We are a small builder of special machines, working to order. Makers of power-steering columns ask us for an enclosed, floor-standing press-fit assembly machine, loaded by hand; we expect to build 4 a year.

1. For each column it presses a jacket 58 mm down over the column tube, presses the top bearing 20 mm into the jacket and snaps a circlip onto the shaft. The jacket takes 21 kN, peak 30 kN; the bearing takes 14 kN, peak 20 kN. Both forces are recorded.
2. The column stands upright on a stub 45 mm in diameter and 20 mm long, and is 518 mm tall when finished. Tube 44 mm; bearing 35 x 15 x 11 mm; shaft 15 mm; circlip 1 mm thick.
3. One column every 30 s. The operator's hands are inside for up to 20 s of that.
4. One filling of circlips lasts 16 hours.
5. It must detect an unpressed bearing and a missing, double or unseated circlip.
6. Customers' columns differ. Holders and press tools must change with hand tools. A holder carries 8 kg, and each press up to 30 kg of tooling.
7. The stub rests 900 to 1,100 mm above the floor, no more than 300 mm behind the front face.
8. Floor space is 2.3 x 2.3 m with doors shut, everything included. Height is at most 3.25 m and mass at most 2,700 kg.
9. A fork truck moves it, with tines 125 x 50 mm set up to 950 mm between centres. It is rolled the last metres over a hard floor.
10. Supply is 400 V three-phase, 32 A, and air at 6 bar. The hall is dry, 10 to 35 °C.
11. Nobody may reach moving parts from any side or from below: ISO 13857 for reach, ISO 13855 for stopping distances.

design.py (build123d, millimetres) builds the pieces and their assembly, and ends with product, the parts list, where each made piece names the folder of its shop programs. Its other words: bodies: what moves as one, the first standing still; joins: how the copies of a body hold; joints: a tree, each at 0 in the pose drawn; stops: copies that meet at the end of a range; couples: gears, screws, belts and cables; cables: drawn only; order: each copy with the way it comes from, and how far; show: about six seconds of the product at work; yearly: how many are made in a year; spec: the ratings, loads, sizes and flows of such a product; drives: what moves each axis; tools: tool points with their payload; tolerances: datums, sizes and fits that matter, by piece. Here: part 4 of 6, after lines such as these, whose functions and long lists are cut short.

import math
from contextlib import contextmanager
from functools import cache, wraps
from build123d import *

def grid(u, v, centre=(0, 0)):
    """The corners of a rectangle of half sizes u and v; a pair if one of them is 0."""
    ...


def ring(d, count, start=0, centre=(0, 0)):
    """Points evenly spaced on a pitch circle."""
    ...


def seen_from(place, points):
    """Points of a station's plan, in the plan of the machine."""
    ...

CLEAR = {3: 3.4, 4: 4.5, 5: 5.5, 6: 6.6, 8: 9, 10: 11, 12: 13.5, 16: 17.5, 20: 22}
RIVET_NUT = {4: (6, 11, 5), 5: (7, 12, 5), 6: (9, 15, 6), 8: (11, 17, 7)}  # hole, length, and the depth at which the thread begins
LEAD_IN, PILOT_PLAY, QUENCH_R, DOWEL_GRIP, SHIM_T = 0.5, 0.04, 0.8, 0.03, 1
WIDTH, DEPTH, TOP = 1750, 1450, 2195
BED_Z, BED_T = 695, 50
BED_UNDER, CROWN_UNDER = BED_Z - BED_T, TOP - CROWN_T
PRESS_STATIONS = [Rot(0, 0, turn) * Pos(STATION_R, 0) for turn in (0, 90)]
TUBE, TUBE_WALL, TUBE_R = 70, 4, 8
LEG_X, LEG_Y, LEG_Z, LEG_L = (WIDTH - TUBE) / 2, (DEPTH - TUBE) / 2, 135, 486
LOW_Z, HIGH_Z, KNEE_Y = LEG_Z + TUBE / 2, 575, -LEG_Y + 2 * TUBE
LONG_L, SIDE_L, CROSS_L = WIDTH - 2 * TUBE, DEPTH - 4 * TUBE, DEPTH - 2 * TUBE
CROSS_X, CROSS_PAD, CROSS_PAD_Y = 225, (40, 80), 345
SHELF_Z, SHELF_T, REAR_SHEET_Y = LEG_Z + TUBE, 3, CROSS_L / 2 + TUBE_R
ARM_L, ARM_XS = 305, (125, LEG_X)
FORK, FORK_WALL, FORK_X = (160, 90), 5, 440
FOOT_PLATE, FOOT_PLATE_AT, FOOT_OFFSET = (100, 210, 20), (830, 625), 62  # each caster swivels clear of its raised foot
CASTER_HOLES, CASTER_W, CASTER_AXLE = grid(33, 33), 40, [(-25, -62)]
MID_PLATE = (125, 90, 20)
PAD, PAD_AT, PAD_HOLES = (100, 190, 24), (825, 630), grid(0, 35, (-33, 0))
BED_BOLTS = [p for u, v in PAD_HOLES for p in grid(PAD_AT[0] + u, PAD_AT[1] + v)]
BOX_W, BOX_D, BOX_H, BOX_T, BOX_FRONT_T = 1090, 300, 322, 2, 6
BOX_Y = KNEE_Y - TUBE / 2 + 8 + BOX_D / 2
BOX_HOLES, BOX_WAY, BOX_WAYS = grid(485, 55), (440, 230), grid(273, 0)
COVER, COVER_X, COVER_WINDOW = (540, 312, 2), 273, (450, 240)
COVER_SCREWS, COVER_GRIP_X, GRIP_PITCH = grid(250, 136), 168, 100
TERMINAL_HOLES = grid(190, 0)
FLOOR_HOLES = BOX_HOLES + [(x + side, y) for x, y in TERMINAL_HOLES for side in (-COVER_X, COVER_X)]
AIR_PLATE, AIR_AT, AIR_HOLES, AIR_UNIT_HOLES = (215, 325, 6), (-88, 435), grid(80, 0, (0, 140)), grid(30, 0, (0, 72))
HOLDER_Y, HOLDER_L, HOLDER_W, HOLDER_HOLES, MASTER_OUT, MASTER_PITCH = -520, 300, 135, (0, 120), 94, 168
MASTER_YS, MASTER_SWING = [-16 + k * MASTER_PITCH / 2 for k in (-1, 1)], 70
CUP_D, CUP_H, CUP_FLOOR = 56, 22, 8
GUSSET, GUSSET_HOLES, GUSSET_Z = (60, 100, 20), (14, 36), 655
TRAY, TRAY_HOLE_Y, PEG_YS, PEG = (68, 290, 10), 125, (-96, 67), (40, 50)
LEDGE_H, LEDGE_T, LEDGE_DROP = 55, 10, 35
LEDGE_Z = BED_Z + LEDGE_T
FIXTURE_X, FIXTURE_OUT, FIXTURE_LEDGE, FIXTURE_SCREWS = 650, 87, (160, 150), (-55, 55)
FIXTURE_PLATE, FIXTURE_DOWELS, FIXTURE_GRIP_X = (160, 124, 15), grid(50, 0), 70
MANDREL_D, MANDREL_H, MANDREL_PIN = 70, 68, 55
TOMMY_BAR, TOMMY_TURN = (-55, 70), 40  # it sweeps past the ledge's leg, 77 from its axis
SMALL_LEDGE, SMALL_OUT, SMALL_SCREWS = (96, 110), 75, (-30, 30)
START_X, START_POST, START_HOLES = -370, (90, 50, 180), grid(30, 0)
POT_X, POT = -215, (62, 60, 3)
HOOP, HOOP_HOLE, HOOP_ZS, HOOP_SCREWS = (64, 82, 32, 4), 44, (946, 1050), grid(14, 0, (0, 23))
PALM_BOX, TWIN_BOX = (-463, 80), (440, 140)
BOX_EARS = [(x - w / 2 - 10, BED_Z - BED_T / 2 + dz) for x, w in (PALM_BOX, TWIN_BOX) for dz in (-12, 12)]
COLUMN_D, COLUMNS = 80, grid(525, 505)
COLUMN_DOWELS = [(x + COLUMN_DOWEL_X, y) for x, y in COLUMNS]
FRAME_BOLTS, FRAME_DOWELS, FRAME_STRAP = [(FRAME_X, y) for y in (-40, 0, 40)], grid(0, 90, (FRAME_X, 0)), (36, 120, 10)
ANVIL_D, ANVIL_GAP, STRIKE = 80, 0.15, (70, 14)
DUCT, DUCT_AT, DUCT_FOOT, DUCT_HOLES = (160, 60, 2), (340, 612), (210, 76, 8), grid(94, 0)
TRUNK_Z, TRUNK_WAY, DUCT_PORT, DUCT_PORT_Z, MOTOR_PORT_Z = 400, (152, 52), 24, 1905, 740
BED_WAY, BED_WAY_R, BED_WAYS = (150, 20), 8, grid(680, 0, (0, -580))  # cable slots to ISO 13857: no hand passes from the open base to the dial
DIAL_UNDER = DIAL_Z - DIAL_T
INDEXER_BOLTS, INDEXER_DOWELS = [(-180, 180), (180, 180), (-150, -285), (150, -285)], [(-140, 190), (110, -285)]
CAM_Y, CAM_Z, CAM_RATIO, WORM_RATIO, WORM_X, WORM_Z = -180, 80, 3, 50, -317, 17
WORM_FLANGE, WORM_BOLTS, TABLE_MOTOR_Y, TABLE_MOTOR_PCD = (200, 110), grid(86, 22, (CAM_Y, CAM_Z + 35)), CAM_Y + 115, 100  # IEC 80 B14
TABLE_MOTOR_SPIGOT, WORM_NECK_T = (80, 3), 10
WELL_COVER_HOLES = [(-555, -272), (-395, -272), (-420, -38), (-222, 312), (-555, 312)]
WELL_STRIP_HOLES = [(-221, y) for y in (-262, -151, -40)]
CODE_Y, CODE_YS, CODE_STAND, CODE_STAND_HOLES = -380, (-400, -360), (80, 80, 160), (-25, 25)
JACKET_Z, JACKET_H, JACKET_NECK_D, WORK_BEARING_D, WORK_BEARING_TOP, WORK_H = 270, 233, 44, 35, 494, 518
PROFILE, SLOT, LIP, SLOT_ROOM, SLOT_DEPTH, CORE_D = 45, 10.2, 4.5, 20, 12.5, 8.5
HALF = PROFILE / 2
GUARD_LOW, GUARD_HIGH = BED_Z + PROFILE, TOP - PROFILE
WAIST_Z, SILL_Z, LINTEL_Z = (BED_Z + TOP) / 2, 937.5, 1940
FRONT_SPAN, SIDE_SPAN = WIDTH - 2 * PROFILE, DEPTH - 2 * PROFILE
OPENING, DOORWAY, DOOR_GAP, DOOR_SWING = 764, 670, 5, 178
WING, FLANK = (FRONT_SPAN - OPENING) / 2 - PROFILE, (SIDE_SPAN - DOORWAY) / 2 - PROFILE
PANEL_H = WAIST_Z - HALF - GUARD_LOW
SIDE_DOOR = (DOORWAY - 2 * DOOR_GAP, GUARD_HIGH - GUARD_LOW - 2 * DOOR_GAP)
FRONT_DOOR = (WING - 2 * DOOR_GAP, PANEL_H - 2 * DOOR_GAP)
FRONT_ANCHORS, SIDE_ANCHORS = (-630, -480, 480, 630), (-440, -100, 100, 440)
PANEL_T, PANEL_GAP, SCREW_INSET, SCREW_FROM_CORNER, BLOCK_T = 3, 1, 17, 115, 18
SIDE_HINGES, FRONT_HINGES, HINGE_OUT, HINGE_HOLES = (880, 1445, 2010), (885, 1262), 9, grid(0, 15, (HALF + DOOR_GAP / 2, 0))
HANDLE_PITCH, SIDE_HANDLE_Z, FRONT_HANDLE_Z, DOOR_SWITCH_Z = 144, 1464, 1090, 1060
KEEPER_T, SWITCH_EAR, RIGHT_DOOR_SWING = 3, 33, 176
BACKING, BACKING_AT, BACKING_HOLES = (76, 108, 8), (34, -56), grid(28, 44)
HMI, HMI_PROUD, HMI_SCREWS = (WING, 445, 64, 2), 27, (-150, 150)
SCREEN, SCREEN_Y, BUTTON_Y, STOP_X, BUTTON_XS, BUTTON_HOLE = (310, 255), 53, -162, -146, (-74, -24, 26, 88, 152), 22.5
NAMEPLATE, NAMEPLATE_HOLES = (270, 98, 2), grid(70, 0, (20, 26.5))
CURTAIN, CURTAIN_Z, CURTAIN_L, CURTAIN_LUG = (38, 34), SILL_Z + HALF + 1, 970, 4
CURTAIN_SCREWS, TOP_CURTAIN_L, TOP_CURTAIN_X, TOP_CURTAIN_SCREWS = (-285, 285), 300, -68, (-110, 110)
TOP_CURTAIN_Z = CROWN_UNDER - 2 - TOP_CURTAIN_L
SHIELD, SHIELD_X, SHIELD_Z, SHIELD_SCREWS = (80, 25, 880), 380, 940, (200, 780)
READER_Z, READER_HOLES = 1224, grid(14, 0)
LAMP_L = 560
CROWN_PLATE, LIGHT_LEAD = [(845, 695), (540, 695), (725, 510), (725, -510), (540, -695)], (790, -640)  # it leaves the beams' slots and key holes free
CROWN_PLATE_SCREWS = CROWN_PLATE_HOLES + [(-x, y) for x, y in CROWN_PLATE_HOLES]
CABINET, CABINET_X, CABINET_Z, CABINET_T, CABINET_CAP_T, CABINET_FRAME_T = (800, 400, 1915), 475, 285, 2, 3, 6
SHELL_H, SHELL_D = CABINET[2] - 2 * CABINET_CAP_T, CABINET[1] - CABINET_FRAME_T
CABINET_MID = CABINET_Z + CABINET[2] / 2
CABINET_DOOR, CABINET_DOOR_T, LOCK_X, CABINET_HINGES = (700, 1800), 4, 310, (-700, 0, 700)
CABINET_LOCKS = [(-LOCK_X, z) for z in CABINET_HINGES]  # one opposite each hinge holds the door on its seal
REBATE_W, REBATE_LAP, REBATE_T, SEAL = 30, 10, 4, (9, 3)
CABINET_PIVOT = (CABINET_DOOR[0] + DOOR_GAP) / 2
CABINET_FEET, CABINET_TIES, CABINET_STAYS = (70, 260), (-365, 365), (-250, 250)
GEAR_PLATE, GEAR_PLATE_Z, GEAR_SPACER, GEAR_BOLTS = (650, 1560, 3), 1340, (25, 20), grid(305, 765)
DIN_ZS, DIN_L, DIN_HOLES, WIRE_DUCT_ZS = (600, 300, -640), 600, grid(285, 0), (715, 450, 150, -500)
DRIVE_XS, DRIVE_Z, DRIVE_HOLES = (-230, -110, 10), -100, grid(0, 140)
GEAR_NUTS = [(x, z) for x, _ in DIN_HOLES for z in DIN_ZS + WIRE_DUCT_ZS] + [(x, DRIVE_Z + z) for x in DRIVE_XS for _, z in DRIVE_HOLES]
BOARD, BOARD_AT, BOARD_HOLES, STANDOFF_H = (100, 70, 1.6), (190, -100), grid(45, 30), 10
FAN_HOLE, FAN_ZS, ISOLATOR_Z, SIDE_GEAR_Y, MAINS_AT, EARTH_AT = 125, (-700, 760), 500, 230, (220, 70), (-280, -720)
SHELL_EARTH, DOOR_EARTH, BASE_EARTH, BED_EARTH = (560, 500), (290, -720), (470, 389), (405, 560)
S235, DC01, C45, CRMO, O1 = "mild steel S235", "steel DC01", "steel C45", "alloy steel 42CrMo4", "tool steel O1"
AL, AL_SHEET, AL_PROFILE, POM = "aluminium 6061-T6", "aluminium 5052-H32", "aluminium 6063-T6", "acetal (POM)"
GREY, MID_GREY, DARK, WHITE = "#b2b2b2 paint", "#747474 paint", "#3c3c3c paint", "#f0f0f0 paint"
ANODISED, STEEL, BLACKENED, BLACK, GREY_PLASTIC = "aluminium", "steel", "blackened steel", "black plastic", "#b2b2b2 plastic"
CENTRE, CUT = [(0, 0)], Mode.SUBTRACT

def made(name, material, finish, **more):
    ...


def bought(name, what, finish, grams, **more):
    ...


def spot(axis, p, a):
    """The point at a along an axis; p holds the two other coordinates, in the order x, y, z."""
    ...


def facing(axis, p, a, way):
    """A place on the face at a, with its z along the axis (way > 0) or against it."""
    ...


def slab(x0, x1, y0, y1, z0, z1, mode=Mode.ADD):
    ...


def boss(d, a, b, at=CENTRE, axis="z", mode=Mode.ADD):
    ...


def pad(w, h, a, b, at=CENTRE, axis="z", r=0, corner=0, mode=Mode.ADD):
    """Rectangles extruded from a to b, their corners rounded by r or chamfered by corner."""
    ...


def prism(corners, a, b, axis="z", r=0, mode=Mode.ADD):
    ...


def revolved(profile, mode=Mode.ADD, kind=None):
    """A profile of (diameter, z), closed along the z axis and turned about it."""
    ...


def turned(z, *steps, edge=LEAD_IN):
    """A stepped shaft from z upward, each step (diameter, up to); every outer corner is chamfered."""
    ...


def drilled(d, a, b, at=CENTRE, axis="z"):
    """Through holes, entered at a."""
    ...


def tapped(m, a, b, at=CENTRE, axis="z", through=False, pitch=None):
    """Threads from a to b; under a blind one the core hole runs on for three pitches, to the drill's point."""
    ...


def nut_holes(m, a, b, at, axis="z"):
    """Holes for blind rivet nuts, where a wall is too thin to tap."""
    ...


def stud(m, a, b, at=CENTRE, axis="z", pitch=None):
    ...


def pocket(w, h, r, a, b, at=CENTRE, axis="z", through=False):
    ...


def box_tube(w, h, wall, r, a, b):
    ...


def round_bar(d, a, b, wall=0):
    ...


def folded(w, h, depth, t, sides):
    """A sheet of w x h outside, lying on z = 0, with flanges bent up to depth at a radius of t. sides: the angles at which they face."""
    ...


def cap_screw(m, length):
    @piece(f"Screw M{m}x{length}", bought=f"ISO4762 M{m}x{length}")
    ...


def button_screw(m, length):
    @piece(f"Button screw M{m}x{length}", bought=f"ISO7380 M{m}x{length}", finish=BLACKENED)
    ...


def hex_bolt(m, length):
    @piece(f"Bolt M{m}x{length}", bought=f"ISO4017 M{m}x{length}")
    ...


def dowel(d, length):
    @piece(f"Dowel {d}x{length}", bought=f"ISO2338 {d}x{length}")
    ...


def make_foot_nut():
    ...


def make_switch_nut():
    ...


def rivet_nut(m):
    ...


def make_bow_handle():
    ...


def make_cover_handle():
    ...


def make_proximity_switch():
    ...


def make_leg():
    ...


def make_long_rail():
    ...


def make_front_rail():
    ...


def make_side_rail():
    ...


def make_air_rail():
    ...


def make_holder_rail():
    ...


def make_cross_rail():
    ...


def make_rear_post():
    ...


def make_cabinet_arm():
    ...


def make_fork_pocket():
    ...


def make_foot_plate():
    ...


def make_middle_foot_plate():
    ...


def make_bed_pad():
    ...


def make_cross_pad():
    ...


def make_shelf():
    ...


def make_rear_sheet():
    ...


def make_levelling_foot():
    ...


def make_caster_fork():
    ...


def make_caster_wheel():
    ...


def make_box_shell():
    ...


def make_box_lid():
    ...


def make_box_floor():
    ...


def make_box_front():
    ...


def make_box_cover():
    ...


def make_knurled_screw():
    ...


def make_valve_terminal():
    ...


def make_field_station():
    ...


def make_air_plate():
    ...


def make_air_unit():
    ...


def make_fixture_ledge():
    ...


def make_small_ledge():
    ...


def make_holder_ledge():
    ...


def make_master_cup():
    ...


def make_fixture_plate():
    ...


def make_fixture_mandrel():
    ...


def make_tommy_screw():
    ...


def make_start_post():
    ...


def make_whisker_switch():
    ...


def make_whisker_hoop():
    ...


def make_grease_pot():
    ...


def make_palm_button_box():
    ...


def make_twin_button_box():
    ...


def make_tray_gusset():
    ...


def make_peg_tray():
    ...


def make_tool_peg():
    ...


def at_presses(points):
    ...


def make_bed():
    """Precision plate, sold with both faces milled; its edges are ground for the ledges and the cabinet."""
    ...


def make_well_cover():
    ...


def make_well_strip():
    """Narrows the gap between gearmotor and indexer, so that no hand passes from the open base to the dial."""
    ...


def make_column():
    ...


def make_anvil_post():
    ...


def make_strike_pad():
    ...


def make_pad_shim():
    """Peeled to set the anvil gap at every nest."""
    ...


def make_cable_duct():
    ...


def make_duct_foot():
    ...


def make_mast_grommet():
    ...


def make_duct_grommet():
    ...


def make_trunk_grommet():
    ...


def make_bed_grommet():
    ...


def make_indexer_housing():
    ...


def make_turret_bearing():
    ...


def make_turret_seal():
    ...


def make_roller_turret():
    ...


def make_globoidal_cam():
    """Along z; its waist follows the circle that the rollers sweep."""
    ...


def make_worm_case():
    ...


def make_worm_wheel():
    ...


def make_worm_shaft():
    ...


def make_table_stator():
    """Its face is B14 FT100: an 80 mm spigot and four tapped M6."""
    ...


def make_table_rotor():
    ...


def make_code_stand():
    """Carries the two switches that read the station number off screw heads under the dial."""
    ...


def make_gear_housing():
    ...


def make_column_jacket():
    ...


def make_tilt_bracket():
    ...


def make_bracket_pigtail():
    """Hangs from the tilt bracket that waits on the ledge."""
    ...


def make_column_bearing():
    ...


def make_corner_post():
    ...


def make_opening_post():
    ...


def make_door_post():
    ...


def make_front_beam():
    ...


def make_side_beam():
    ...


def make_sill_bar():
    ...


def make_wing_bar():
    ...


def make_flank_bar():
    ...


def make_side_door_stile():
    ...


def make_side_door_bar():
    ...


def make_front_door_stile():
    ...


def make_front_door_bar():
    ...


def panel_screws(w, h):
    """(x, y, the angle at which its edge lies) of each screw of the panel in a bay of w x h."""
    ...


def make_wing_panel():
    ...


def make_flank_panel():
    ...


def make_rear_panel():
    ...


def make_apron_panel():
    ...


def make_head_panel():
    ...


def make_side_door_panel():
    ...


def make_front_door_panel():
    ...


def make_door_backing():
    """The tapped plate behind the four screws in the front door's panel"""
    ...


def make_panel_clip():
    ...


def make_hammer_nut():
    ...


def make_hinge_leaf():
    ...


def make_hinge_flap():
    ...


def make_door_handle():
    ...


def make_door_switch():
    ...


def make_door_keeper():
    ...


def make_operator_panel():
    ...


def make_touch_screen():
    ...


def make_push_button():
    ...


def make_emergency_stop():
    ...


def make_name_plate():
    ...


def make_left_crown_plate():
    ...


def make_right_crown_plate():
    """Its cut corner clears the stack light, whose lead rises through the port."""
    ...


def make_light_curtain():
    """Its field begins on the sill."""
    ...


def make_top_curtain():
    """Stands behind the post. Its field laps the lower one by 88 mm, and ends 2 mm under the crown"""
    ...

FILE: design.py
def curtain_shield(side, threads):
    w, d, length = SHIELD
    screws = [(side * (OPENING / 2 + HALF - SHIELD_X), z) for z in SHIELD_SCREWS]
    with BuildPart() as p:
        box_tube(w, d, 3, 0, 0, length)
        drilled(CLEAR[6], d / 2, d / 2 - 3, screws, "y")
        drilled(12, -d / 2, 3 - d / 2, screws, "y")
        nut_holes(4, -d / 2, 3 - d / 2, threads, "y")
        if side > 0:
            drilled(12, -d / 2, 3 - d / 2, [(0, READER_Z - SHIELD_Z)], "y")  # for the code reader's lead
    return p.part


@made("Left curtain shield", AL_PROFILE, ANODISED)
def make_left_curtain_shield():
    return curtain_shield(-1, [(START_X + SHIELD_X + x, level - SHIELD_Z + z) for level in HOOP_ZS for x, z in HOOP_SCREWS])


@made("Right curtain shield", AL_PROFILE, ANODISED)
def make_right_curtain_shield():
    return curtain_shield(1, [(x, READER_Z - SHIELD_Z) for x, _ in READER_HOLES])


@bought("Code reader", "fixed code reader 24 V", GREY_PLASTIC, 260)
def make_code_reader():
    with BuildPart() as p:
        pad(96, 54, -36, 0, [(6, 0)], "y", r=4)
        boss(24, -42, -40, [(-18, 0)], "x", CUT)
        drilled(CLEAR[4], -36, 0, READER_HOLES, "y")
    return p.part


@bought("Work lamp", "LED machine tube lamp 24 V 10 W, 560 mm", DARK, 520)
def make_work_lamp():
    with BuildPart() as p:
        boss(30, -LAMP_L / 2, LAMP_L / 2, [(0, -27)], "x")
        for end in (-1, 1):
            boss(34, end * (LAMP_L / 2 - 22), end * LAMP_L / 2, [(0, -27)], "x")
            slab(end * (LAMP_L / 2 - 18), end * (LAMP_L / 2 - 4), -8, 8, -16, 0)
            slab(end * (LAMP_L / 2 - 18), end * (LAMP_L / 2 + 22), -11, 11, -2, 0)
        drilled(CLEAR[6], -2, 0, grid(LAMP_L / 2 + 12, 0))
    return p.part


@bought("Stack light", "stack light 60 mm, three LED tiers and buzzer, 24 V 5 W, on pole with M10 foot", "#3c3c3c plastic", 750)
def make_stack_light():
    with BuildPart() as p:
        turned(0, (80, 18), (22, 246), (58, 356), (61, 360), (58, 425), (61, 429), (58, 498), (61, 502), (58, 569), edge=1)
        stud(10, 0, -18)
    return p.part


# ======== Control cabinet ========
# Its sheets are drawn as seen from the door: x to the machine's left, y up, z toward the door.
@made("Cabinet shell", DC01, GREY)
def make_cabinet_shell():
    side, t = CABINET[0] / 2, CABINET_T
    with BuildPart() as p:
        folded(CABINET[0], SHELL_H, SHELL_D, t, (0, 180))
        pocket(*TRUNK_WAY, 10, t, 0, [(CABINET_X - DUCT_AT[0], TRUNK_Z - CABINET_MID)], through=True)
        drilled(CLEAR[8], t, 0, [(x, BED_Z - BED_T / 2 - CABINET_MID) for x in CABINET_TIES])
        drilled(CLEAR[6], t, 0, [(x, TOP - HALF - CABINET_MID) for x in CABINET_STAYS])
        pocket(FAN_HOLE, FAN_HOLE, 2, side, side - t, [(z, SIDE_GEAR_Y) for z in FAN_ZS], "x", through=True)
        drilled(BUTTON_HOLE, side, side - t, [(ISOLATOR_Z, SIDE_GEAR_Y)], "x")
    return p.part


@made("Cabinet roof", S235, DARK)
def make_cabinet_roof():
    with BuildPart() as p:
        pad(CABINET[0], SHELL_D, 0, CABINET_CAP_T, [(0, SHELL_D / 2)], r=2)
    return p.part


@made("Cabinet floor", S235, GREY)
def make_cabinet_floor():
    with BuildPart() as p:
        pad(CABINET[0], SHELL_D, 0, CABINET_CAP_T, [(0, SHELL_D / 2)], r=2)
        drilled(CLEAR[8] + 1, CABINET_CAP_T, 0, [(x - CABINET_X, y) for x in ARM_XS for y in CABINET_FEET])
        drilled(32.5, CABINET_CAP_T, 0, [MAINS_AT])
    return p.part


def cabinet_hinge_holes(side):
    return [(CABINET_PIVOT + side * u, z + v) for z in CABINET_HINGES for u, v in HINGE_HOLES]


@made("Cabinet frame", S235, GREY)
def make_cabinet_frame():
    with BuildPart() as p:
        pad(CABINET[0], CABINET[2], 0, CABINET_FRAME_T)
        pocket(CABINET_DOOR[0] + 2 * DOOR_GAP, CABINET_DOOR[1] + 2 * DOOR_GAP, 3, CABINET_FRAME_T, 0, through=True)
        tapped(6, CABINET_FRAME_T, 0, cabinet_hinge_holes(1), through=True)
    return p.part


@made("Door rebate", S235, GREY)
def make_door_rebate():
    """Behind the frame; it carries the seal, and the locks' tongues hook behind it."""
    w, h = (size - 2 * REBATE_LAP for size in CABINET_DOOR)
    with BuildPart() as p:
        pad(w + 2 * REBATE_W, h + 2 * REBATE_W, -REBATE_T, 0, r=3)
        pocket(w, h, 3, 0, -REBATE_T, through=True)
    return p.part


@made("Cabinet door", S235, GREY)
def make_cabinet_door():
    with BuildPart() as p:
        pad(*CABINET_DOOR, 0, CABINET_DOOR_T, r=3)
        nut_holes(6, CABINET_DOOR_T, 0, cabinet_hinge_holes(-1))
        drilled(BUTTON_HOLE, CABINET_DOOR_T, 0, CABINET_LOCKS)
    return p.part


LOCK = "quarter-turn cabinet lock with double-bit insert, clip-in"


@bought("Lock body", LOCK, "chrome", 27)
def make_lock_body():
    with BuildPart() as p:
        turned(-10, (BUTTON_HOLE, 0), (28, 5))
        revolved([(14.1, -10), (14.1, 0), (18, 0), (18, 5)], CUT)
    return p.part


@bought("Lock insert", LOCK, "chrome", 15)
def make_lock_insert():
    with BuildPart() as p:
        turned(-10.05, (14, 0.05), (17, 5))
        pad(9, 9, -12.5, -10.05)
        tapped(6, -12.5, -1)
    return p.part


@bought("Lock tongue", "ramped lock tongue 45 mm with square hole", "zinc steel", 20, material="steel")
def make_lock_tongue():
    """Its ramps draw the door onto the seal."""
    with BuildPart() as p:
        prism([(-9, -13), (9, -13), (9, -12), (3, -10.05), (-3, -10.05), (-9, -12)], -45, -20, "x")
        slab(-20, 9, -9, 9, -13, -10.05)
        prism([(-45, -12), (-39, -10.05), (-45, -10.05)], -9, 9, "y", mode=CUT)
        pad(9, 9, -13, -10.05, mode=CUT)
    return p.part


@made("Plate spacer", S235, GREY)
def make_plate_spacer():
    d, length = GEAR_SPACER
    with BuildPart() as p:
        round_bar(d, 0, length)
        tapped(8, length, 0, through=True)
    return p.part


@made("Gear plate", "galvanised steel DX51D", "zinc steel")
def make_gear_plate():
    w, h, t = GEAR_PLATE
    with BuildPart() as p:
        pad(w, h, 0, t, r=4)
        drilled(CLEAR[8] + 1, t, 0, GEAR_BOLTS)
        nut_holes(5, t, 0, GEAR_NUTS)
        tapped(3, t, 0, seen_from(Pos(*BOARD_AT), BOARD_HOLES), through=True)
        drilled(CLEAR[6], t, 0, [EARTH_AT])
    return p.part


@bought("DIN rail", "top-hat rail EN 60715 35 x 7.5, 600 mm", "zinc steel", 200, material="steel")
def make_din_rail():
    with BuildPart() as p:
        pad(DIN_L, 27, 0, 7.5)
        pad(DIN_L, 35, 6.5, 7.5)
        pad(DIN_L, 25, 1, 7.5, mode=CUT)
        drilled(CLEAR[5], 1, 0, DIN_HOLES)
    return p.part


@bought("Wire duct", "slotted wiring duct 40 x 40, 600 mm", GREY_PLASTIC, 220, material="PVC")
def make_wire_duct():
    with BuildPart() as p:
        pad(DIN_L, 40, 0, 40)
        pad(DIN_L, 36, 2, 40, mode=CUT)
        pad(14, 40, 10, 40, [(x, 0) for x in range(-270, 271, 30)], mode=CUT)
        drilled(CLEAR[5], 2, 0, DIN_HOLES)
    return p.part


def rail_device(w, h, depth, units=1):
    """Modules side by side, clipped on a 35 mm top-hat rail."""
    with BuildPart() as p:
        pad(w, h, 3, 0.7 * depth)
        pad(w / units - 2, 0.55 * h, 3, depth, [((k + 0.5) * w / units - w / 2, 0) for k in range(units)])
        pad(w, 35, 3, 7.5, mode=CUT)
    return p.part


@bought("PLC", "programmable controller 24 V 15 W with fieldbus master, an I/O module and a four-port IO-Link master, rail clip", "#3c3c3c plastic", 1100)
def make_plc():
    return rail_device(210, 110, 90, 3)


@bought("Safety controller", "safety controller 24 V 5 W, two channels, rail clip", "#d8b818 plastic", 350)
def make_safety_controller():
    return rail_device(68, 110, 115, 3)


@bought("Safety relay", "safety output module 24 V, three monitored two-channel contacts of 6 A, rail clip", "#d8b818 plastic", 200)
def make_safety_relay():
    return rail_device(23, 110, 115)


@bought("Branch protector", "electronic circuit breaker 24 V, ten channels set from 1 to 6 A, rail clip", GREY_PLASTIC, 250)
def make_branch_protector():
    return rail_device(50, 110, 120, 10)


@bought("Network switch", "network switch 24 V 4 W, 8 ports, rail clip", GREY_PLASTIC, 300)
def make_network_switch():
    return rail_device(45, 110, 90)


@bought("Power supply", "power supply 400 V to 24 V 20 A, rail clip", ANODISED, 1100)
def make_power_supply():
    return rail_device(70, 110, 125)


@bought("Circuit breaker", "circuit breaker 400 V, 3 poles, C16, rail clip", "white plastic", 360)
def make_circuit_breaker():
    return rail_device(54, 90, 76, 3)


@bought("Main breaker", "circuit breaker 400 V, 3 poles, C32, rail clip", "white plastic", 380)
def make_main_breaker():
    return rail_device(54, 90, 76, 3)


@bought("Small breaker", "circuit breaker 400 V, 3 poles, C6, rail clip", "white plastic", 350)
def make_small_breaker():
    return rail_device(54, 90, 76, 3)


@bought("Earth stud", "earthing weld stud M6 x 16 on a 20 mm foot, with nuts and lug", STEEL, 11, material="steel")
def make_earth_stud():
    with BuildPart() as p:
        turned(0, (20, 2), (10, 9), (6, 16))
    return p.part


@bought("Door seal", "self-adhesive EPDM foam strip 9 x 3", "black rubber", 20, material="foam")
def make_door_seal():
    """The shut door squeezes it by a third."""
    w, h = (size - 2 * REBATE_LAP for size in CABINET_DOOR)
    with BuildPart() as p:
        pad(w + 2 * SEAL[0], h + 2 * SEAL[0], 0, SEAL[1], r=3)
        pad(w, h, 0, SEAL[1], r=3, mode=CUT)
    return p.part


@bought("Contactor", "safety contactor 400 V 32 A, coil 24 V, rail clip", "#3c3c3c plastic", 600)
def make_contactor():
    return rail_device(45, 90, 105)


@bought("Terminal row", "row of 24 earth terminal blocks 6 mm2, rail clip", GREY_PLASTIC, 500)
def make_terminal_row():
    return rail_device(200, 60, 60, 24)


def drive_unit(w, depth):
    with BuildPart() as p:
        pad(w, 300, 0, 3)
        pad(w, 250, 3, depth, corner=3)
        pad(w - 30, 40, depth - 2, depth, [(0, 80)], mode=CUT)
        drilled(CLEAR[5], 3, 0, DRIVE_HOLES)
    return p.part


@bought("Servo drive", "servo press controller and drive 400 V 3.3 kW, 24 A peak, with safe torque off and load cell input", "#3c3c3c plastic", 4200)
def make_servo_drive():
    return drive_unit(90, 220)


@bought("Inverter", "frequency inverter 400 V 0.75 kW with safe torque off and brake output", "#3c3c3c plastic", 1700)
def make_inverter():
    return drive_unit(74, 170)


@made("Brake board", "FR4", "green plastic")
def make_brake_board():
    w, h, t = BOARD
    with BuildPart() as p:
        pad(w, h, 0, t)
        drilled(3.2, t, 0, BOARD_HOLES)
    return p.part


@bought("Board standoff", "hexagon standoff M3 x 10, male and female", "brass", 2, material="brass")
def make_board_standoff():
    with BuildPart() as p:
        prism(ring(6.3, 6), 0, STANDOFF_H)
        tapped(3, STANDOFF_H, STANDOFF_H - 6)
        stud(3, 0, -6)
    return p.part


def vent(depth):
    with BuildPart() as p:
        pad(FAN_HOLE + 24, FAN_HOLE + 24, 0, 6, r=4)
        pad(FAN_HOLE, FAN_HOLE, -depth, 0, r=2)
        pad(FAN_HOLE - 14, 7, -depth, 6, [(0, y) for y in range(-48, 49, 12)], mode=CUT)
    return p.part


@bought("Filter fan", "clip-in filter fan 24 V 6 W, 60 m3/h", GREY_PLASTIC, 600)
def make_filter_fan():
    return vent(60)


@bought("Outlet filter", "clip-in outlet filter 125 mm", GREY_PLASTIC, 200)
def make_outlet_filter():
    return vent(22)


@bought("Isolator", "clip-on main switch 400 V 32 A, 3 poles, with shrouded line terminals", BLACK, 200)
def make_isolator():
    with BuildPart() as p:
        pad(56, 60, -70, -CABINET_T, r=3)
        boss(BUTTON_HOLE, -25, 0, mode=CUT)
    return p.part


@bought("Isolator handle", "lockable handle of the main switch, clip-in, for a 22 mm hole", "#c0281e plastic", 90)
def make_isolator_handle():
    with BuildPart() as p:
        pad(66, 66, 0, 8, r=5)
        boss(52, 8, 20)
        pad(12, 56, 20, 36, r=4)
        boss(BUTTON_HOLE, -25, 0)
    return p.part


@bought("Mains gland", "cable gland M32x1.5 with strain relief", BLACK, 40, material="PA6")
def make_mains_gland():
    with BuildPart() as p:
        prism(ring(46, 6), -26, 0)
        stud(32, 0, 14, pitch=1.5)
        boss(16, -26, 14, mode=CUT)
    return p.part


@bought("Gland nut", "gland locknut M32x1.5", BLACK, 5, material="PA6")
def make_gland_nut():
    with BuildPart() as p:
        prism(ring(46, 6), 0, 7)
        tapped(32, 7, 0, through=True, pitch=1.5)
    return p.part


# ======== Putting it together ========
UP, DOWN, LEFT, RIGHT, FRONT, BACK = (0, 0, 1), (0, 0, -1), (-1, 0, 0), (1, 0, 0), (0, -1, 0), (0, 1, 0)
UPRIGHT = Rot(90, 0, 0)  # a plate stood on edge: its y is up, its z toward the front
AT, BODIES, JOINS, JOINTS, STOPS, COUPLES, DRIVES, CABLES, ORDER = {}, {"frame": []}, [], [], [], [], [], [], []
_places, _bodies, _steps, _groups = [Location()], ["frame"], [ORDER], []


def point(*p):
    return [round(v, 4) for v in (_places[-1] * Pos(*p)).position]


def heading(way):
    return [round(v, 6) for v in (_places[-1] * Pos(*way)).position - _places[-1].position]


@contextmanager
def within(place=Location(), body=None):
    """What follows is placed from here, and belongs to this body."""
    _places.append(_places[-1] * place)
    _bodies.append(body or _bodies[-1])
    yield
    _places.pop()
    _bodies.pop()


def step(names, way=UP, travel=100, path=None, **more):
    move = {"path": [heading(leg) for leg in path]} if path else {"from": heading(way), "travel": travel}
    _steps[-1].append({"put": names, **move, **more})


@contextmanager
def aside(name, way=UP, travel=100, path=None):
    """A group that is built on the bench and then put in as one."""
    _groups.append(name)
    name = f"{name} {_groups.count(name)}"
    _steps.append([])
    yield
    steps = _steps.pop()
    _steps[-1].append({"group": name, "steps": steps})
    step(["@" + name], way, travel, path)


def copy(make, place=Location(), body=None):
    AT.setdefault(make.piece, []).append(_places[-1] * place)
    name = f"{make.piece}-{len(AT[make.piece])}"
    BODIES.setdefault(body or _bodies[-1], []).append(name)
    return name


def put_all(make, places, way=UP, travel=100, body=None, **more):
    names = [copy(make, place, body) for place in places]
    step(names, way, travel, **more)
    return names


def put(make, place=Location(), way=UP, travel=100, body=None, **more):
    return put_all(make, [place], way, travel, body, **more)[0]


def put_unit(parts, place=Location(), way=UP, travel=100, **more):
    """The parts of one bought unit, each with its body."""
    names = [copy(make, place, body) for make, body in parts]
    step(names, way, travel, **more)
    return names


def screws(m, length, face, at=CENTRE, way=UP, kind=cap_screw, body=None):
    """Screws that come from one side and bear on the face at that coordinate. Those on moving bodies get medium threadlocker."""
    axis = "xyz"[[abs(v) for v in way].index(1)]
    return put_all(kind(m, length), [facing(axis, p, face, sum(way)) for p in at], way, length + 2, body)


def flange_screws(m, length, face, at, way=1):
    """Screws round a body that overhangs them: each is brought in from the side."""
    for p in at:
        put(cap_screw(m, length), facing("z", p, face, way), path=[(0, 0, way * (length + 2)), tuple(Vector(p).normalized() * 160)])


def join(how, first, *others):
    JOINS.extend([first, other, how] for other in others)


def rivet_nuts(m, face, at, way, into):
    for nut in screws(m, RIVET_NUT[m][1], face, at, way, lambda m, _: rivet_nut(m)):
        join("crimp", nut, into)


def dowels(d, length, foot, at, into, way=UP):
    """Dowels pressed in from one side, until their leading ends lie at that coordinate."""
    for pin in screws(d, length, foot, at, way, dowel):
        join("press", pin, into)


def push_in(make, at, way, into):
    """A grommet, pushed into its hole from that side; the oversize ribs that hold it are drawn squeezed"""
    join("press", put(make, Plane(at, x_dir=BACK if way[0] else RIGHT, z_dir=way).location, way, 20), into)


def joint(name, kind, at, axis, on="frame", **more):
    """A joint that moves the body of the same name."""
    JOINTS.append({"name": name, "type": kind, "on": on, "moves": name, "at": point(*at), "axis": heading(axis), **more})


def stop(name, at, *between):
    STOPS.append({"joint": name, "at": at, "between": list(between)})


def drive(name, by, rated, peak, speed, brake=False):
    DRIVES.append({"joint": name, "by": list(by), "rated": rated, "peak": peak, "speed": speed, "brake": brake})


def lying(x, y, z, turn):
    """A length of stock laid level; its drilled side faces the angle turn."""
    return Pos(x, y, z) * Rot(0, 0, turn) * UPRIGHT


def fit_switch(axis, p, face, back):
    """A proximity switch with its face at one coordinate, screwed in from the other, where its nut locks it."""
    out = math.copysign(1, back - face)
    put(make_proximity_switch, facing(axis, p, face, -out), spot(axis, (0, 0), out))
    put(make_switch_nut, facing(axis, p, back, out), spot(axis, (0, 0), out))


def fit_base():
    """MIG-welded tube frame on six feet and four casters."""
    with aside("base"):
        legs, low = {}, {}
        for sx, rails in ((-1, (make_side_rail, make_side_rail)), (1, (make_holder_rail, make_air_rail))):
            with aside("side frame", (sx, 0, 0)):
                for sy in (-1, 1):
                    if sy > 0:
                        low[sx] = put(rails[0], lying(sx * LEG_X, 0, LOW_Z, 0), BACK)
                        high = put(rails[1], lying(sx * LEG_X, 0, HIGH_Z, 180), BACK)
                    inner, outer = [put(make_leg, Pos(sx * LEG_X, sy * y, LEG_Z + LEG_L / 2) * Rot(0, 0, -90), (0, sy, 0)) for y in (LEG_Y - TUBE, LEG_Y)]
                    plate = put(make_foot_plate, Pos(sx * FOOT_PLATE_AT[0], sy * FOOT_PLATE_AT[1], LEG_Z - FOOT_PLATE[2]) * Rot(0, 0, 90 - 90 * sy), DOWN)
                    cap = put(make_bed_pad, Pos(sx * PAD_AT[0], sy * PAD_AT[1], LEG_Z + LEG_L) * Rot(0, 0, 90 - 90 * sx))
                    for end in (plate, cap):
                        join("weld", end, inner, outer)
                    legs[sx, sy] = inner, outer
                for rail in (low[sx], high):
                    join("weld", rail, legs[sx, -1][0], legs[sx, 1][0])
            if sx < 0:
                knee, rear_low, rear_high = [put(make_long_rail, lying(0, y, z, 90), RIGHT) for y, z in ((KNEE_Y, LOW_Z), (LEG_Y, LOW_Z), (LEG_Y, HIGH_Z))]
                front = put(make_front_rail, lying(0, -LEG_Y, HIGH_Z, -90), RIGHT)
                shelf = put(make_shelf, Pos(0, 0, SHELF_Z), RIGHT, WIDTH)
        join("weld", knee, *low.values())
        for rail, sy in ((rear_low, 1), (rear_high, 1), (front, -1)):
            join("weld", rail, legs[-1, sy][1], legs[1, sy][1])
        post = put(make_rear_post, Pos(ARM_XS[0], LEG_Y, (LOW_Z + HIGH_Z) / 2), BACK)
        join("weld", post, rear_low, rear_high)
        for x, root in zip(ARM_XS, (post, legs[1, 1][1])):
            join("weld", put(make_cabinet_arm, Plane((x, (DEPTH + ARM_L) / 2, CABINET_Z - TUBE / 2), x_dir=UP, z_dir=BACK).location, BACK), root)
        for fork in put_all(make_fork_pocket, [lying(x, TUBE, LEG_Z - FORK[1] / 2, 0) for x in (-FORK_X, FORK_X)], DOWN):
            join("weld", fork, knee, rear_low)
        for y, rail in ((KNEE_Y, knee), (LEG_Y, rear_low)):
            join("weld", put(make_middle_foot_plate, Pos(0, y, LEG_Z - MID_PLATE[2]), DOWN), rail)
        join("weld", shelf, knee, *low.values())
        sheet = put(make_rear_sheet, Pos(0, REAR_SHEET_Y + SHELF_T, 0) * UPRIGHT, BACK, 400)
        join("weld", sheet, rear_low, rear_high, put(make_earth_stud, facing("y", BASE_EARTH, REAR_SHEET_Y + SHELF_T, 1), BACK))
        for x in (-CROSS_X, CROSS_X):
            cross = put(make_cross_rail, lying(x, 0, HIGH_Z, 0))
            join("weld", cross, front, rear_high, *put_all(make_cross_pad, [Pos(x, y, HIGH_Z + TUBE / 2) for y in (-CROSS_PAD_Y, CROSS_PAD_Y)]))
        join("weld", put(make_tray_gusset, lying(-WIDTH / 2, -LEG_Y - GUSSET[2] / 2, GUSSET_Z, 180), LEFT), legs[-1, -1][1])
        rivet_nuts(5, SHELF_Z + SHELF_T, [(x, BOX_Y + y) for x, y in FLOOR_HOLES], UP, shelf)
        for k, x in enumerate(ARM_XS, 1):
            rivet_nuts(8, CABINET_Z, [(x, DEPTH / 2 + y) for y in CABINET_FEET], UP, f"Cabinet arm-{k}")
        push_in(make_trunk_grommet, (DUCT_AT[0], REAR_SHEET_Y + SHELF_T, TRUNK_Z), BACK, sheet)
        under = LEG_Z - FOOT_PLATE[2]
        for x, y in grid(FOOT_PLATE_AT[0], FOOT_PLATE_AT[1] - FOOT_OFFSET):
            with within(Pos(x, y, under)):
                put_unit([(make_caster_fork, None), (make_caster_wheel, None)], way=DOWN)  # it swivels and rolls only with the feet wound up
                screws(8, 20, -4, CASTER_HOLES, DOWN)
        for x, y in grid(FOOT_PLATE_AT[0], FOOT_PLATE_AT[1] + FOOT_OFFSET) + [(0, KNEE_Y), (0, LEG_Y)]:
            with aside("foot", DOWN):
                put(make_levelling_foot, Pos(x, y, 0))
                put(make_foot_nut, Pos(x, y, under - 18))

def fit_lower_box():
    """The valve box on the shelf."""
    with within(Pos(0, BOX_Y, SHELF_Z + SHELF_T)):
        face = Pos(0, -BOX_D / 2, BOX_T + BOX_H / 2) * UPRIGHT
        with aside("valve box", FRONT, 600):
            floor = put(make_box_floor)
            shell = put(make_box_shell, Pos(0, BOX_D, 0) * face)
            lid = put(make_box_lid, Pos(0, 0, BOX_T + BOX_H))
            join("weld", shell, floor, lid)
            join("weld", put(make_box_front, face, FRONT), shell, floor, lid)
        screws(5, 12, BOX_T, BOX_HOLES)
        for side in (-1, 1):
            with within(Pos(side * COVER_X, 0, BOX_T)):
                way_in = [(0, 0, 60), (0, -500, 0)]
                put(make_valve_terminal if side < 0 else make_field_station, path=way_in)
                put_all(cap_screw(5, 20), [Pos(*p, 8) for p in TERMINAL_HOLES], path=way_in)
            with within(face * Pos(side * COVER_X, 0, BOX_FRONT_T)):
                with aside("box cover", travel=300):
                    put(make_box_cover)
                    put_all(make_cover_handle, [Pos(x, 0, COVER[2]) for x in (-COVER_GRIP_X, COVER_GRIP_X)])
                    screws(5, 12, 0, grid(COVER_GRIP_X, GRIP_PITCH / 2), DOWN)
                put_all(make_knurled_screw, [Pos(*p, COVER[2]) for p in COVER_SCREWS])


AIR_PLACE = lying(LONG_L / 2 - AIR_PLATE[2], *AIR_AT, 90)


def fit_air_unit():
    with within(AIR_PLACE):
        rivet_nuts(8, AIR_PLATE[2], AIR_HOLES, DOWN, "Air rail-1")
        put(make_air_plate, way=DOWN)
        screws(8, 25, 0, AIR_HOLES, DOWN)
        put(make_air_unit, Pos(0, 0, AIR_PLATE[2]), travel=200)
        screws(6, 10, AIR_PLATE[2] + 4, AIR_UNIT_HOLES)


def fit_ledges():
    """What stands outside the guard: fixture, start post, grease pot, button boxes, pegs and the two check masters."""
    def ledge(make, holes, rail=None):
        at = [(x, -LEDGE_DROP) for x in holes]
        if rail:
            rivet_nuts(8, 0, at, FRONT, rail)
        name = put(make, lying(0, 0, 0, -90), FRONT)
        screws(8, 25, -LEDGE_T, at, FRONT)
        return name

    with within(Pos(FIXTURE_X, -DEPTH / 2, LEDGE_Z)):
        angle = ledge(make_fixture_ledge, FIXTURE_SCREWS)
        with within(Pos(0, -FIXTURE_OUT)):
            top = FIXTURE_PLATE[2]
            dowels(8, 20, -LEDGE_T, FIXTURE_DOWELS, angle)
            with aside("fixture"):
                put(make_fixture_plate)
                put_all(make_bow_handle, [Pos(x, 0, top) for x in (-FIXTURE_GRIP_X, FIXTURE_GRIP_X)])
                screws(5, 20, 5.5, grid(FIXTURE_GRIP_X, GRIP_PITCH / 2), DOWN)
            mandrel = put(make_fixture_mandrel, Pos(0, 0, top))
            put(make_tommy_screw, Pos(0, 0, -LEDGE_T) * Rot(0, 0, TOMMY_TURN), DOWN)
            join("rests", fit_jacket(Pos(0, 0, top + MANDREL_H)), mandrel)
    for make, (x, _) in ((make_palm_button_box, PALM_BOX), (make_twin_button_box, TWIN_BOX)):
        put(make, Pos(x, -DEPTH / 2, BED_Z - BED_T / 2), FRONT)
    screws(6, 16, -DEPTH / 2 - 4, BOX_EARS, FRONT)
    with within(Pos(START_X, -DEPTH / 2, LEDGE_Z)):
        ledge(make_small_ledge, SMALL_SCREWS)
        with within(Pos(0, -SMALL_OUT)):
            put(make_start_post, way=FRONT)
            screws(8, 25, -LEDGE_T, START_HOLES, DOWN)
            put(make_whisker_switch, Pos(0, 0, START_POST[2]))
            screws(5, 20, START_POST[2] + 10, START_HOLES)
    for z in HOOP_ZS:
        with within(Pos(START_X, -DEPTH / 2 - SHIELD[1], z)):
            rivet_nuts(4, 0, HOOP_SCREWS, FRONT, "Left curtain shield-1")
            put(make_whisker_hoop, Pos(0, -HOOP[1] / 2))
            screws(4, 16, -HOOP[3], HOOP_SCREWS, FRONT, button_screw)
    with within(Pos(POT_X, -DEPTH / 2, HIGH_Z + LEDGE_DROP)):
        ledge(make_small_ledge, SMALL_SCREWS, "Front rail-1")
        put(make_grease_pot, Pos(0, -SMALL_OUT))
        screws(8, 20, -LEDGE_T, [(0, -SMALL_OUT)], DOWN)
    with within(Pos(-(WIDTH + TRAY[0]) / 2 - 1, -LEG_Y - TRAY_HOLE_Y, GUSSET_Z)):
        put(make_peg_tray)
        screws(6, 20, TRAY[2], [(TRAY[0] / 2 + 1 - x, TRAY_HOLE_Y) for x in GUSSET_HOLES])
        put_all(make_tool_peg, [Pos(0, y, TRAY[2]) for y in PEG_YS])
        screws(8, 30, 0, [(0, y) for y in PEG_YS], DOWN)
    with within(Pos(WIDTH / 2, HOLDER_Y, LOW_Z + LEDGE_DROP) * Rot(0, 0, 90)):
        ledge(make_holder_ledge, HOLDER_HOLES, "Holder rail-1")
        for x in reversed(MASTER_YS):
            with within(Pos(x, -MASTER_OUT) * Rot(0, 0, -90)):
                cup = put(make_master_cup)
                screws(5, 12, CUP_FLOOR - 4, kind=button_screw)
                with within(Pos(0, 0, CUP_FLOOR)):
                    join("rests", fit_workpiece(MASTER_SWING, [(0, 0, 20), (300, 0, 0)])[0], cup)


def slot_nuts(face, at, way=FRONT, along=UP):
    """Hammer nuts, dropped into the slots that run along in the face at that coordinate, and turned a quarter."""
    axis = "xyz"[[abs(v) for v in way].index(1)]
    for p in at:
        centre = spot(axis, p, face - LIP * sum(way))
        place = Plane(centre, x_dir=Vector(along).cross(Vector(way)), z_dir=way).location
        put(make_hammer_nut, place, way, 20, turn={"at": point(*centre), "axis": heading(way), "angle": 90})


def slot_mount(make, place, face, at, thick, way=FRONT, along=UP):
    """A fitting screwed to the slots of a face, through a lug of that thickness."""
    slot_nuts(face, at, way, along)
    name = put(make, place, way)
    screws(6, 16 if thick > 3 else 12, face + thick * sum(way), at, way, button_screw)
    return name


def member(members, make, x, z, length, level, way, travel, screwed=True):
    """A profile in the plane of a wall. Its end screws go in first; their heads slide into the slots of its neighbours."""
    place = Pos(x, 0, z) * Rot(0, 90 * level, 0)
    if screwed:
        with aside(make.piece.lower(), way, travel), within(place):
            name = put(make)
            for end in (UP, DOWN):
                screws(10, 25, sum(end) * (length / 2 + LIP), way=end, kind=button_screw)
    else:
        name = put(make, place, way, travel)
    members.append((name, x, z, *((length / 2, HALF) if level else (HALF, length / 2))))
    return name


def fit_panel(members, make, x, z0, z1, w):
    z, holes = (z0 + z1) / 2, panel_screws(w, z1 - z0)
    with within(Pos(x, 0, z) * UPRIGHT):
        for turn in (0, 90, 180, -90):
            edge, (dx, dz) = [(u, v) for u, v, t in holes if t == turn], ring(2, 1, turn)[0]
            clips = put_all(make_panel_clip, [Pos(*p) * Rot(0, 0, turn) for p in edge], (-dx, -dz, 0), 15)
            u, v = x + edge[0][0] + dx * PROFILE, z + edge[0][1] + dz * PROFILE
            profile = next(name for name, mx, mz, a, b in members if abs(u - mx) < a and abs(v - mz) < b)
            for clip in clips:
                join("clamp", clip, profile)
        put(make, Pos(0, 0, BLOCK_T / 2))
        if make is make_front_door_panel:
            with within(Pos(*BACKING_AT, BLOCK_T / 2)):
                put(make_door_backing, way=DOWN)
                screws(5, 12, PANEL_T, BACKING_HOLES, kind=button_screw)
        screws(5, 12, BLOCK_T / 2 + PANEL_T, [q[:2] for q in holes], kind=button_screw)


def fit_door(name, stile, bar, panel, size, x, bays, hand, hinges, handle_z, swing=DOOR_SWING):
    """A framed door, hinged on its right (hand 1) or left, that shuts against its safety switch."""
    (w, h), members, low = size, [], GUARD_LOW + DOOR_GAP
    levels = [low + HALF + k * (h - PROFILE) / bays for k in range(bays + 1)]
    pivot, post, grip = x + hand * (w + DOOR_GAP) / 2, x - hand * (w / 2 + DOOR_GAP + HALF), x - hand * (w / 2 - HALF)
    switch = slot_mount(make_door_switch, Pos(post, HALF, DOOR_SWITCH_Z) * Rot(0, 90 - 90 * hand, 0), HALF, grid(0, SWITCH_EAR, (post, DOOR_SWITCH_Z)), 6, BACK)
    with within(body=name), aside(name, FRONT, 200):
        member(members, stile, grip, low + h / 2, h, False, UP, h, False)
        for z in levels:
            member(members, bar, x, z, w - 2 * PROFILE, True, UP, h)
        member(members, stile, 2 * x - grip, low + h / 2, h, False, UP, h, False)
        for below, above in zip(levels, levels[1:]):
            fit_panel(members, panel, x, below + HALF, above - HALF, w - 2 * PROFILE)
        slot_mount(make_door_handle, Pos(grip, -HALF, handle_z), -HALF, grid(0, HANDLE_PITCH / 2, (grip, handle_z)), 6)
        keeper = slot_mount(make_door_keeper, Pos(grip, HALF, DOOR_SWITCH_Z), HALF, grid(0, SWITCH_EAR, (grip, DOOR_SWITCH_Z)), KEEPER_T, BACK)
        moving = [(pivot - hand * u, z + v) for z in hinges for u, v in HINGE_HOLES]
        slot_nuts(-HALF, moving)
    fixed = [(2 * pivot - u, z) for u, z in moving]
    slot_nuts(-HALF, fixed)
    for z in hinges:
        put_unit([(make_hinge_leaf, None), (make_hinge_flap, name)], Pos(pivot, -HALF, z) * Rot(0, 90 - 90 * hand, 0), FRONT)
    screws(6, 16, -HALF - 6, fixed, FRONT, button_screw)
    screws(6, 16, -HALF - 6, moving, FRONT, button_screw, name)
    joint(name, "hinge", (pivot, -HALF - HINGE_OUT, hinges[0]), (0, 0, hand), range=[0, swing])  # the switch's magnet keeps it shut
    stop(name, 0, keeper, switch)


def fit_curtains():
    for s in (-1, 1):
        for make, z, holes in ((make_light_curtain, CURTAIN_Z + CURTAIN_L / 2, CURTAIN_SCREWS), (make_top_curtain, TOP_CURTAIN_Z + TOP_CURTAIN_L / 2, TOP_CURTAIN_SCREWS)):
            slot_mount(make, Pos(s * OPENING / 2, 0, z) * Rot(0, 90 + 90 * s, 0), HALF, [(s * (OPENING / 2 + HALF), z + up) for up in holes], CURTAIN_LUG, BACK)


def fit_guard():
    """Four walls are framed on the bench, where a key reaches the posts' foot screws, set on the bed and tied by the corner posts; then panels, doors and controls."""
    walls = {}
    for turn in (0, 90, 180, 270):
        span, gap, bay, post, beam, bar, anchors = ((SIDE_SPAN, DOORWAY, FLANK, make_door_post, make_side_beam, make_flank_bar, SIDE_ANCHORS) if turn % 180 else
                                                    (FRONT_SPAN, OPENING, WING, make_opening_post, make_front_beam, make_wing_bar, FRONT_ANCHORS))
        place, members, tall = Rot(0, 0, turn) * Pos(0, HALF - (WIDTH if turn % 180 else DEPTH) / 2), [], GUARD_HIGH - GUARD_LOW
        with within(place):
            with aside("wall", FRONT):
                member(members, beam, 0, BED_Z + HALF, span, True, FRONT, 100, False)
                for s in (-1, 1):
                    member(members, post, s * (gap / 2 + HALF), WAIST_Z, tall, False, (s, 0, 0), 600)
                    member(members, bar, s * (span - bay) / 2, WAIST_Z, bay, True, UP, 800)
                if not turn % 180:  # below the wing bars, so that none covers another's key hole
                    member(members, make_sill_bar, 0, SILL_Z, OPENING, True, UP, 1300)
                if not turn:
                    member(members, bar, (bay - span) / 2, LINTEL_Z, bay, True, UP, 300)
                member(members, beam, 0, TOP - HALF, span, True, LEFT, span, False)
                if not turn:
                    fit_curtains()
            put_all(cap_screw(6, 45), [Pos(x, 0, GUARD_LOW - SLOT_DEPTH) for x in anchors], path=[(0, 0, 70), (0, -100, 0)])
        walls[turn] = place, members, span, bay
    for place, _, span, _ in walls.values():
        with within(place):
            for end in (LEFT, RIGHT):
                screws(10, 25, sum(end) * (span / 2 + LIP), [(0, BED_Z + HALF), (0, TOP - HALF)], end, button_screw)
    for turn, (place, members, span, _) in walls.items():
        with within(place):
            corner = point(span / 2 + HALF, 0, WAIST_Z)
        name, (_, following, other, _) = put(make_corner_post, Pos(*corner), travel=TOP - BED_Z + 20), walls[(turn + 90) % 360]
        members.append((name, span / 2 + HALF, WAIST_Z, HALF, TOP - WAIST_Z))
        following.append((name, -other / 2 - HALF, WAIST_Z, HALF, TOP - WAIST_Z))
    wing_x = (FRONT_SPAN - WING) / 2
    with within(walls[0][0]):
        fit_operator_panel(-wing_x)
        fit_door("front door", make_front_door_stile, make_front_door_bar, make_front_door_panel, FRONT_DOOR, -wing_x, 1, -1, FRONT_HINGES, FRONT_HANDLE_Z)
    # The right door opens until its handle meets the cabinet
    for turn, name, swing in ((90, "right door", RIGHT_DOOR_SWING), (270, "left door", DOOR_SWING)):
        with within(walls[turn][0]):
            fit_door(name, make_side_door_stile, make_side_door_bar, make_side_door_panel, SIDE_DOOR, 0, 2, 1, SIDE_HINGES, SIDE_HANDLE_Z, swing)
    for turn, (place, members, span, bay) in walls.items():
        with within(place):
            for z in (GUARD_LOW, WAIST_Z + HALF):
                for s in (-1, 1) if turn else (1,):
                    fit_panel(members, make_flank_panel if turn % 180 else make_wing_panel, s * (span - bay) / 2, z, z + PANEL_H, bay)
            if not turn % 180:
                fit_panel(members, make_apron_panel, 0, GUARD_LOW, SILL_Z - HALF, OPENING)
            if turn == 180:
                fit_panel(members, make_rear_panel, 0, SILL_Z + HALF, GUARD_HIGH, OPENING)
    with within(walls[0][0]):
        fit_panel(walls[0][1], make_head_panel, -wing_x, LINTEL_Z + HALF, GUARD_HIGH, WING)
        x, z = (NAMEPLATE[0] - WIDTH) / 2, TOP - NAMEPLATE[1] / 2
        slot_mount(make_name_plate, Pos(x, -HALF, z) * UPRIGHT, -HALF, [(x + u, z + v) for u, v in NAMEPLATE_HOLES], NAMEPLATE[2], along=RIGHT)
        slot_mount(make_work_lamp, Pos(0, 0, GUARD_HIGH), GUARD_HIGH, grid(LAMP_L / 2 + 12, 0), 2, DOWN, RIGHT)
        for s, shield in ((-1, make_left_curtain_shield), (1, make_right_curtain_shield)):
            slot_mount(shield, Pos(s * SHIELD_X, -HALF - SHIELD[1] / 2, SHIELD_Z), -HALF, [(s * (OPENING / 2 + HALF), SHIELD_Z + z) for z in SHIELD_SCREWS], 3)
        with within(Pos(SHIELD_X, -HALF - SHIELD[1], READER_Z)):
            rivet_nuts(4, 0, READER_HOLES, FRONT, "Right curtain shield-1")
            put(make_code_reader, way=FRONT)
            screws(4, 45, -36, READER_HOLES, FRONT)
    put(make_stack_light, Pos(WIDTH / 2 - HALF, HALF - DEPTH / 2, TOP))
    put(make_left_crown_plate, Pos(0, 0, TOP) * Rot(0, 0, 180))
    plate = put(make_right_crown_plate, Pos(0, 0, TOP))
    push_in(make_mast_grommet, (*LIGHT_LEAD, TOP + PANEL_T), UP, plate)
    screws(6, 12, TOP + PANEL_T, CROWN_PLATE_SCREWS, kind=button_screw)


def fit_operator_panel(x):
    with within(Pos(x, 0, (WAIST_Z + LINTEL_Z) / 2)):
        holes = [(0, z) for z in HMI_SCREWS]
        for s in (-1, 1):
            slot_nuts(s * WING / 2, holes, (-s, 0, 0))
        with aside("operator panel", FRONT), within(Pos(0, -HALF - HMI_PROUD) * Rot(-90, 0, 0)):
            tray = put(make_operator_panel)
            fittings = [put(make_touch_screen, Pos(0, -SCREEN_Y), DOWN), put(make_emergency_stop, Pos(STOP_X, -BUTTON_Y), DOWN)]
            for fitting in fittings + put_all(make_push_button, [Pos(u, -BUTTON_Y) for u in BUTTON_XS], DOWN):
                join("clamp", fitting, tray)
        for s in (-1, 1):
            places = [facing("x", p, s * (WING / 2 - HMI[3]), -s) for p in holes]
            put_all(button_screw(6, 12), places, path=[(-20 * s, 0, 0), (0, 0, -10), (0, 60, 0), (0, 0, -500), (0, -300, 0)])


def fit_jacket(place):
    return put_unit([(make_column_jacket, None), (make_tilt_bracket, None), (make_bracket_pigtail, None)], place)[0]


def fit_workpiece(swing, path):
    jacket = Pos(0, 0, JACKET_Z) * Rot(0, 0, swing)
    parts = [copy(make_gear_housing), copy(make_column_jacket, jacket), copy(make_tilt_bracket, jacket), copy(make_column_bearing, Pos(0, 0, WORK_BEARING_TOP - 11))]
    step(parts, path=path)
    return parts[:2]


def put_under_bed(make, at, below=0):
    """They are brought in from the front, between the rails of the base."""
    put_all(make, [facing("z", p, BED_UNDER - below, -1) for p in at], path=[(0, 0, -200), (0, -DEPTH - 100, 0)])


def screws_under_bed(m, length, at, below=0):
    put_under_bed(cap_screw(m, length), at, below)


def fit_bed():
    bed = put(make_bed, Pos(0, 0, BED_UNDER))
    screws(12, 70, BED_Z, BED_BOLTS)
    screws_under_bed(6, 10, [BED_EARTH])
    for p in BED_WAYS:
        push_in(make_bed_grommet, (*p, BED_Z), UP, bed)
    with within(Pos(0, 0, BED_Z)):
        dowels(10, 40, -22, INDEXER_DOWELS[:1] + COLUMN_DOWELS + at_presses(FRAME_DOWELS), bed)
        put(make_well_strip)  # the indexer's flange will overhang it
        screws(6, 12, PANEL_T, WELL_STRIP_HOLES, kind=button_screw)
        with aside("indexer", travel=250):
            cam = copy(make_globoidal_cam, Pos(0, CAM_Y, CAM_Z) * Rot(0, 90, 0), "cam")
            turret = copy(make_roller_turret, body="table")
            step([housing := copy(make_indexer_housing), copy(make_turret_bearing), copy(make_turret_seal), turret, cam])
            dowels(10, 40, 18, INDEXER_DOWELS[1:], housing, DOWN)
            with aside("table gearmotor", LEFT, 180):
                _, wheel, worm = put_unit([(make_worm_case, None), (make_worm_wheel, "cam"), (make_worm_shaft, "table rotor")])
                with within(facing("y", (WORM_X, WORM_Z), TABLE_MOTOR_Y, 1)):
                    motor = put_unit([(make_table_stator, None), (make_table_rotor, "table rotor")])
                    for p in ring(TABLE_MOTOR_PCD, 4, 45):
                        put(hex_bolt(6, 20), facing("z", p, -WORM_NECK_T, -1), path=[(0, 0, -22), (0, math.copysign(160, p[1]), 0)])
            screws(10, 25, -230, WORM_BOLTS, LEFT)
            fit_switch("y", (212, CAM_Z), CAM_Y - 30, CAM_Y - 52)
        screws(12, 45, 22, INDEXER_BOLTS)
        put(make_well_cover, travel=200)
        screws(6, 16, PANEL_T, WELL_COVER_HOLES)
        joint("table", "hinge", (0, 0, 160), UP)
        joint("cam", "hinge", (0, CAM_Y, CAM_Z), RIGHT)
        joint("table rotor", "hinge", (WORM_X, 0, WORM_Z), BACK)
        COUPLES.append({"follows": "cam", "drive": "table", "ratio": CAM_RATIO, "between": [cam, turret], "unit": True})
        COUPLES.append({"follows": "table rotor", "drive": "cam", "ratio": WORM_RATIO, "between": [worm, wheel], "unit": True})
        # A jacket that press 1 has not seated would strike the ring track. The controller then bars the forward index; once the loading nest's sensor
        # reports it empty, the dial goes one station back, and the reject is taken out at the front.
        drive("table", motor, 300, 450, 60, brake=True)  # indexing 30 kg m2 in 1.5 s takes 116 Nm, 130 with friction
        with aside("code switches"):
            put(make_code_stand, lying(0, CODE_Y, CODE_STAND[2] / 2, 90))
            put_all(make_proximity_switch, [Pos(0, y, DIAL_UNDER - BED_Z - 10) for y in CODE_YS])
            put_all(make_switch_nut, [Pos(0, y, CODE_STAND[2]) for y in CODE_YS])
        with within(Pos(*DUCT_AT)):
            with aside("cable duct"):
                join("weld", put(make_duct_foot), duct := put(make_cable_duct, Pos(0, 0, DUCT_FOOT[2])))
                for way, z in ((LEFT, DUCT_PORT_Z), (RIGHT, DUCT_PORT_Z), (FRONT, MOTOR_PORT_Z)):
                    push_in(make_duct_grommet, (way[0] * DUCT[0] / 2, way[1] * DUCT[1] / 2, z - BED_Z), way, duct)
            screws(6, 20, DUCT_FOOT[2], DUCT_HOLES)
    screws_under_bed(8, 60, [(x, CODE_Y) for x in CODE_STAND_HOLES])
    for p, pin in zip(COLUMNS, COLUMN_DOWELS):
        dowels(10, 30, CROWN_UNDER - 15, [pin], put(make_column, Pos(*p, BED_Z)))
    screws_under_bed(20, 80, COLUMNS)
    anvil = DIAL_UNDER - SHIM_T - STRIKE[1] - ANVIL_GAP
    for station in PRESS_STATIONS:
        with within(station):
            put(make_anvil_post, Pos(0, 0, BED_Z))
            put(make_pad_shim, Pos(0, 0, anvil - STRIKE[1] - SHIM_T))
            put(make_strike_pad, Pos(0, 0, anvil - STRIKE[1]))
            screws(8, 16, anvil - 8.5)
    screws_under_bed(16, 75, at_presses(CENTRE))
    return turret
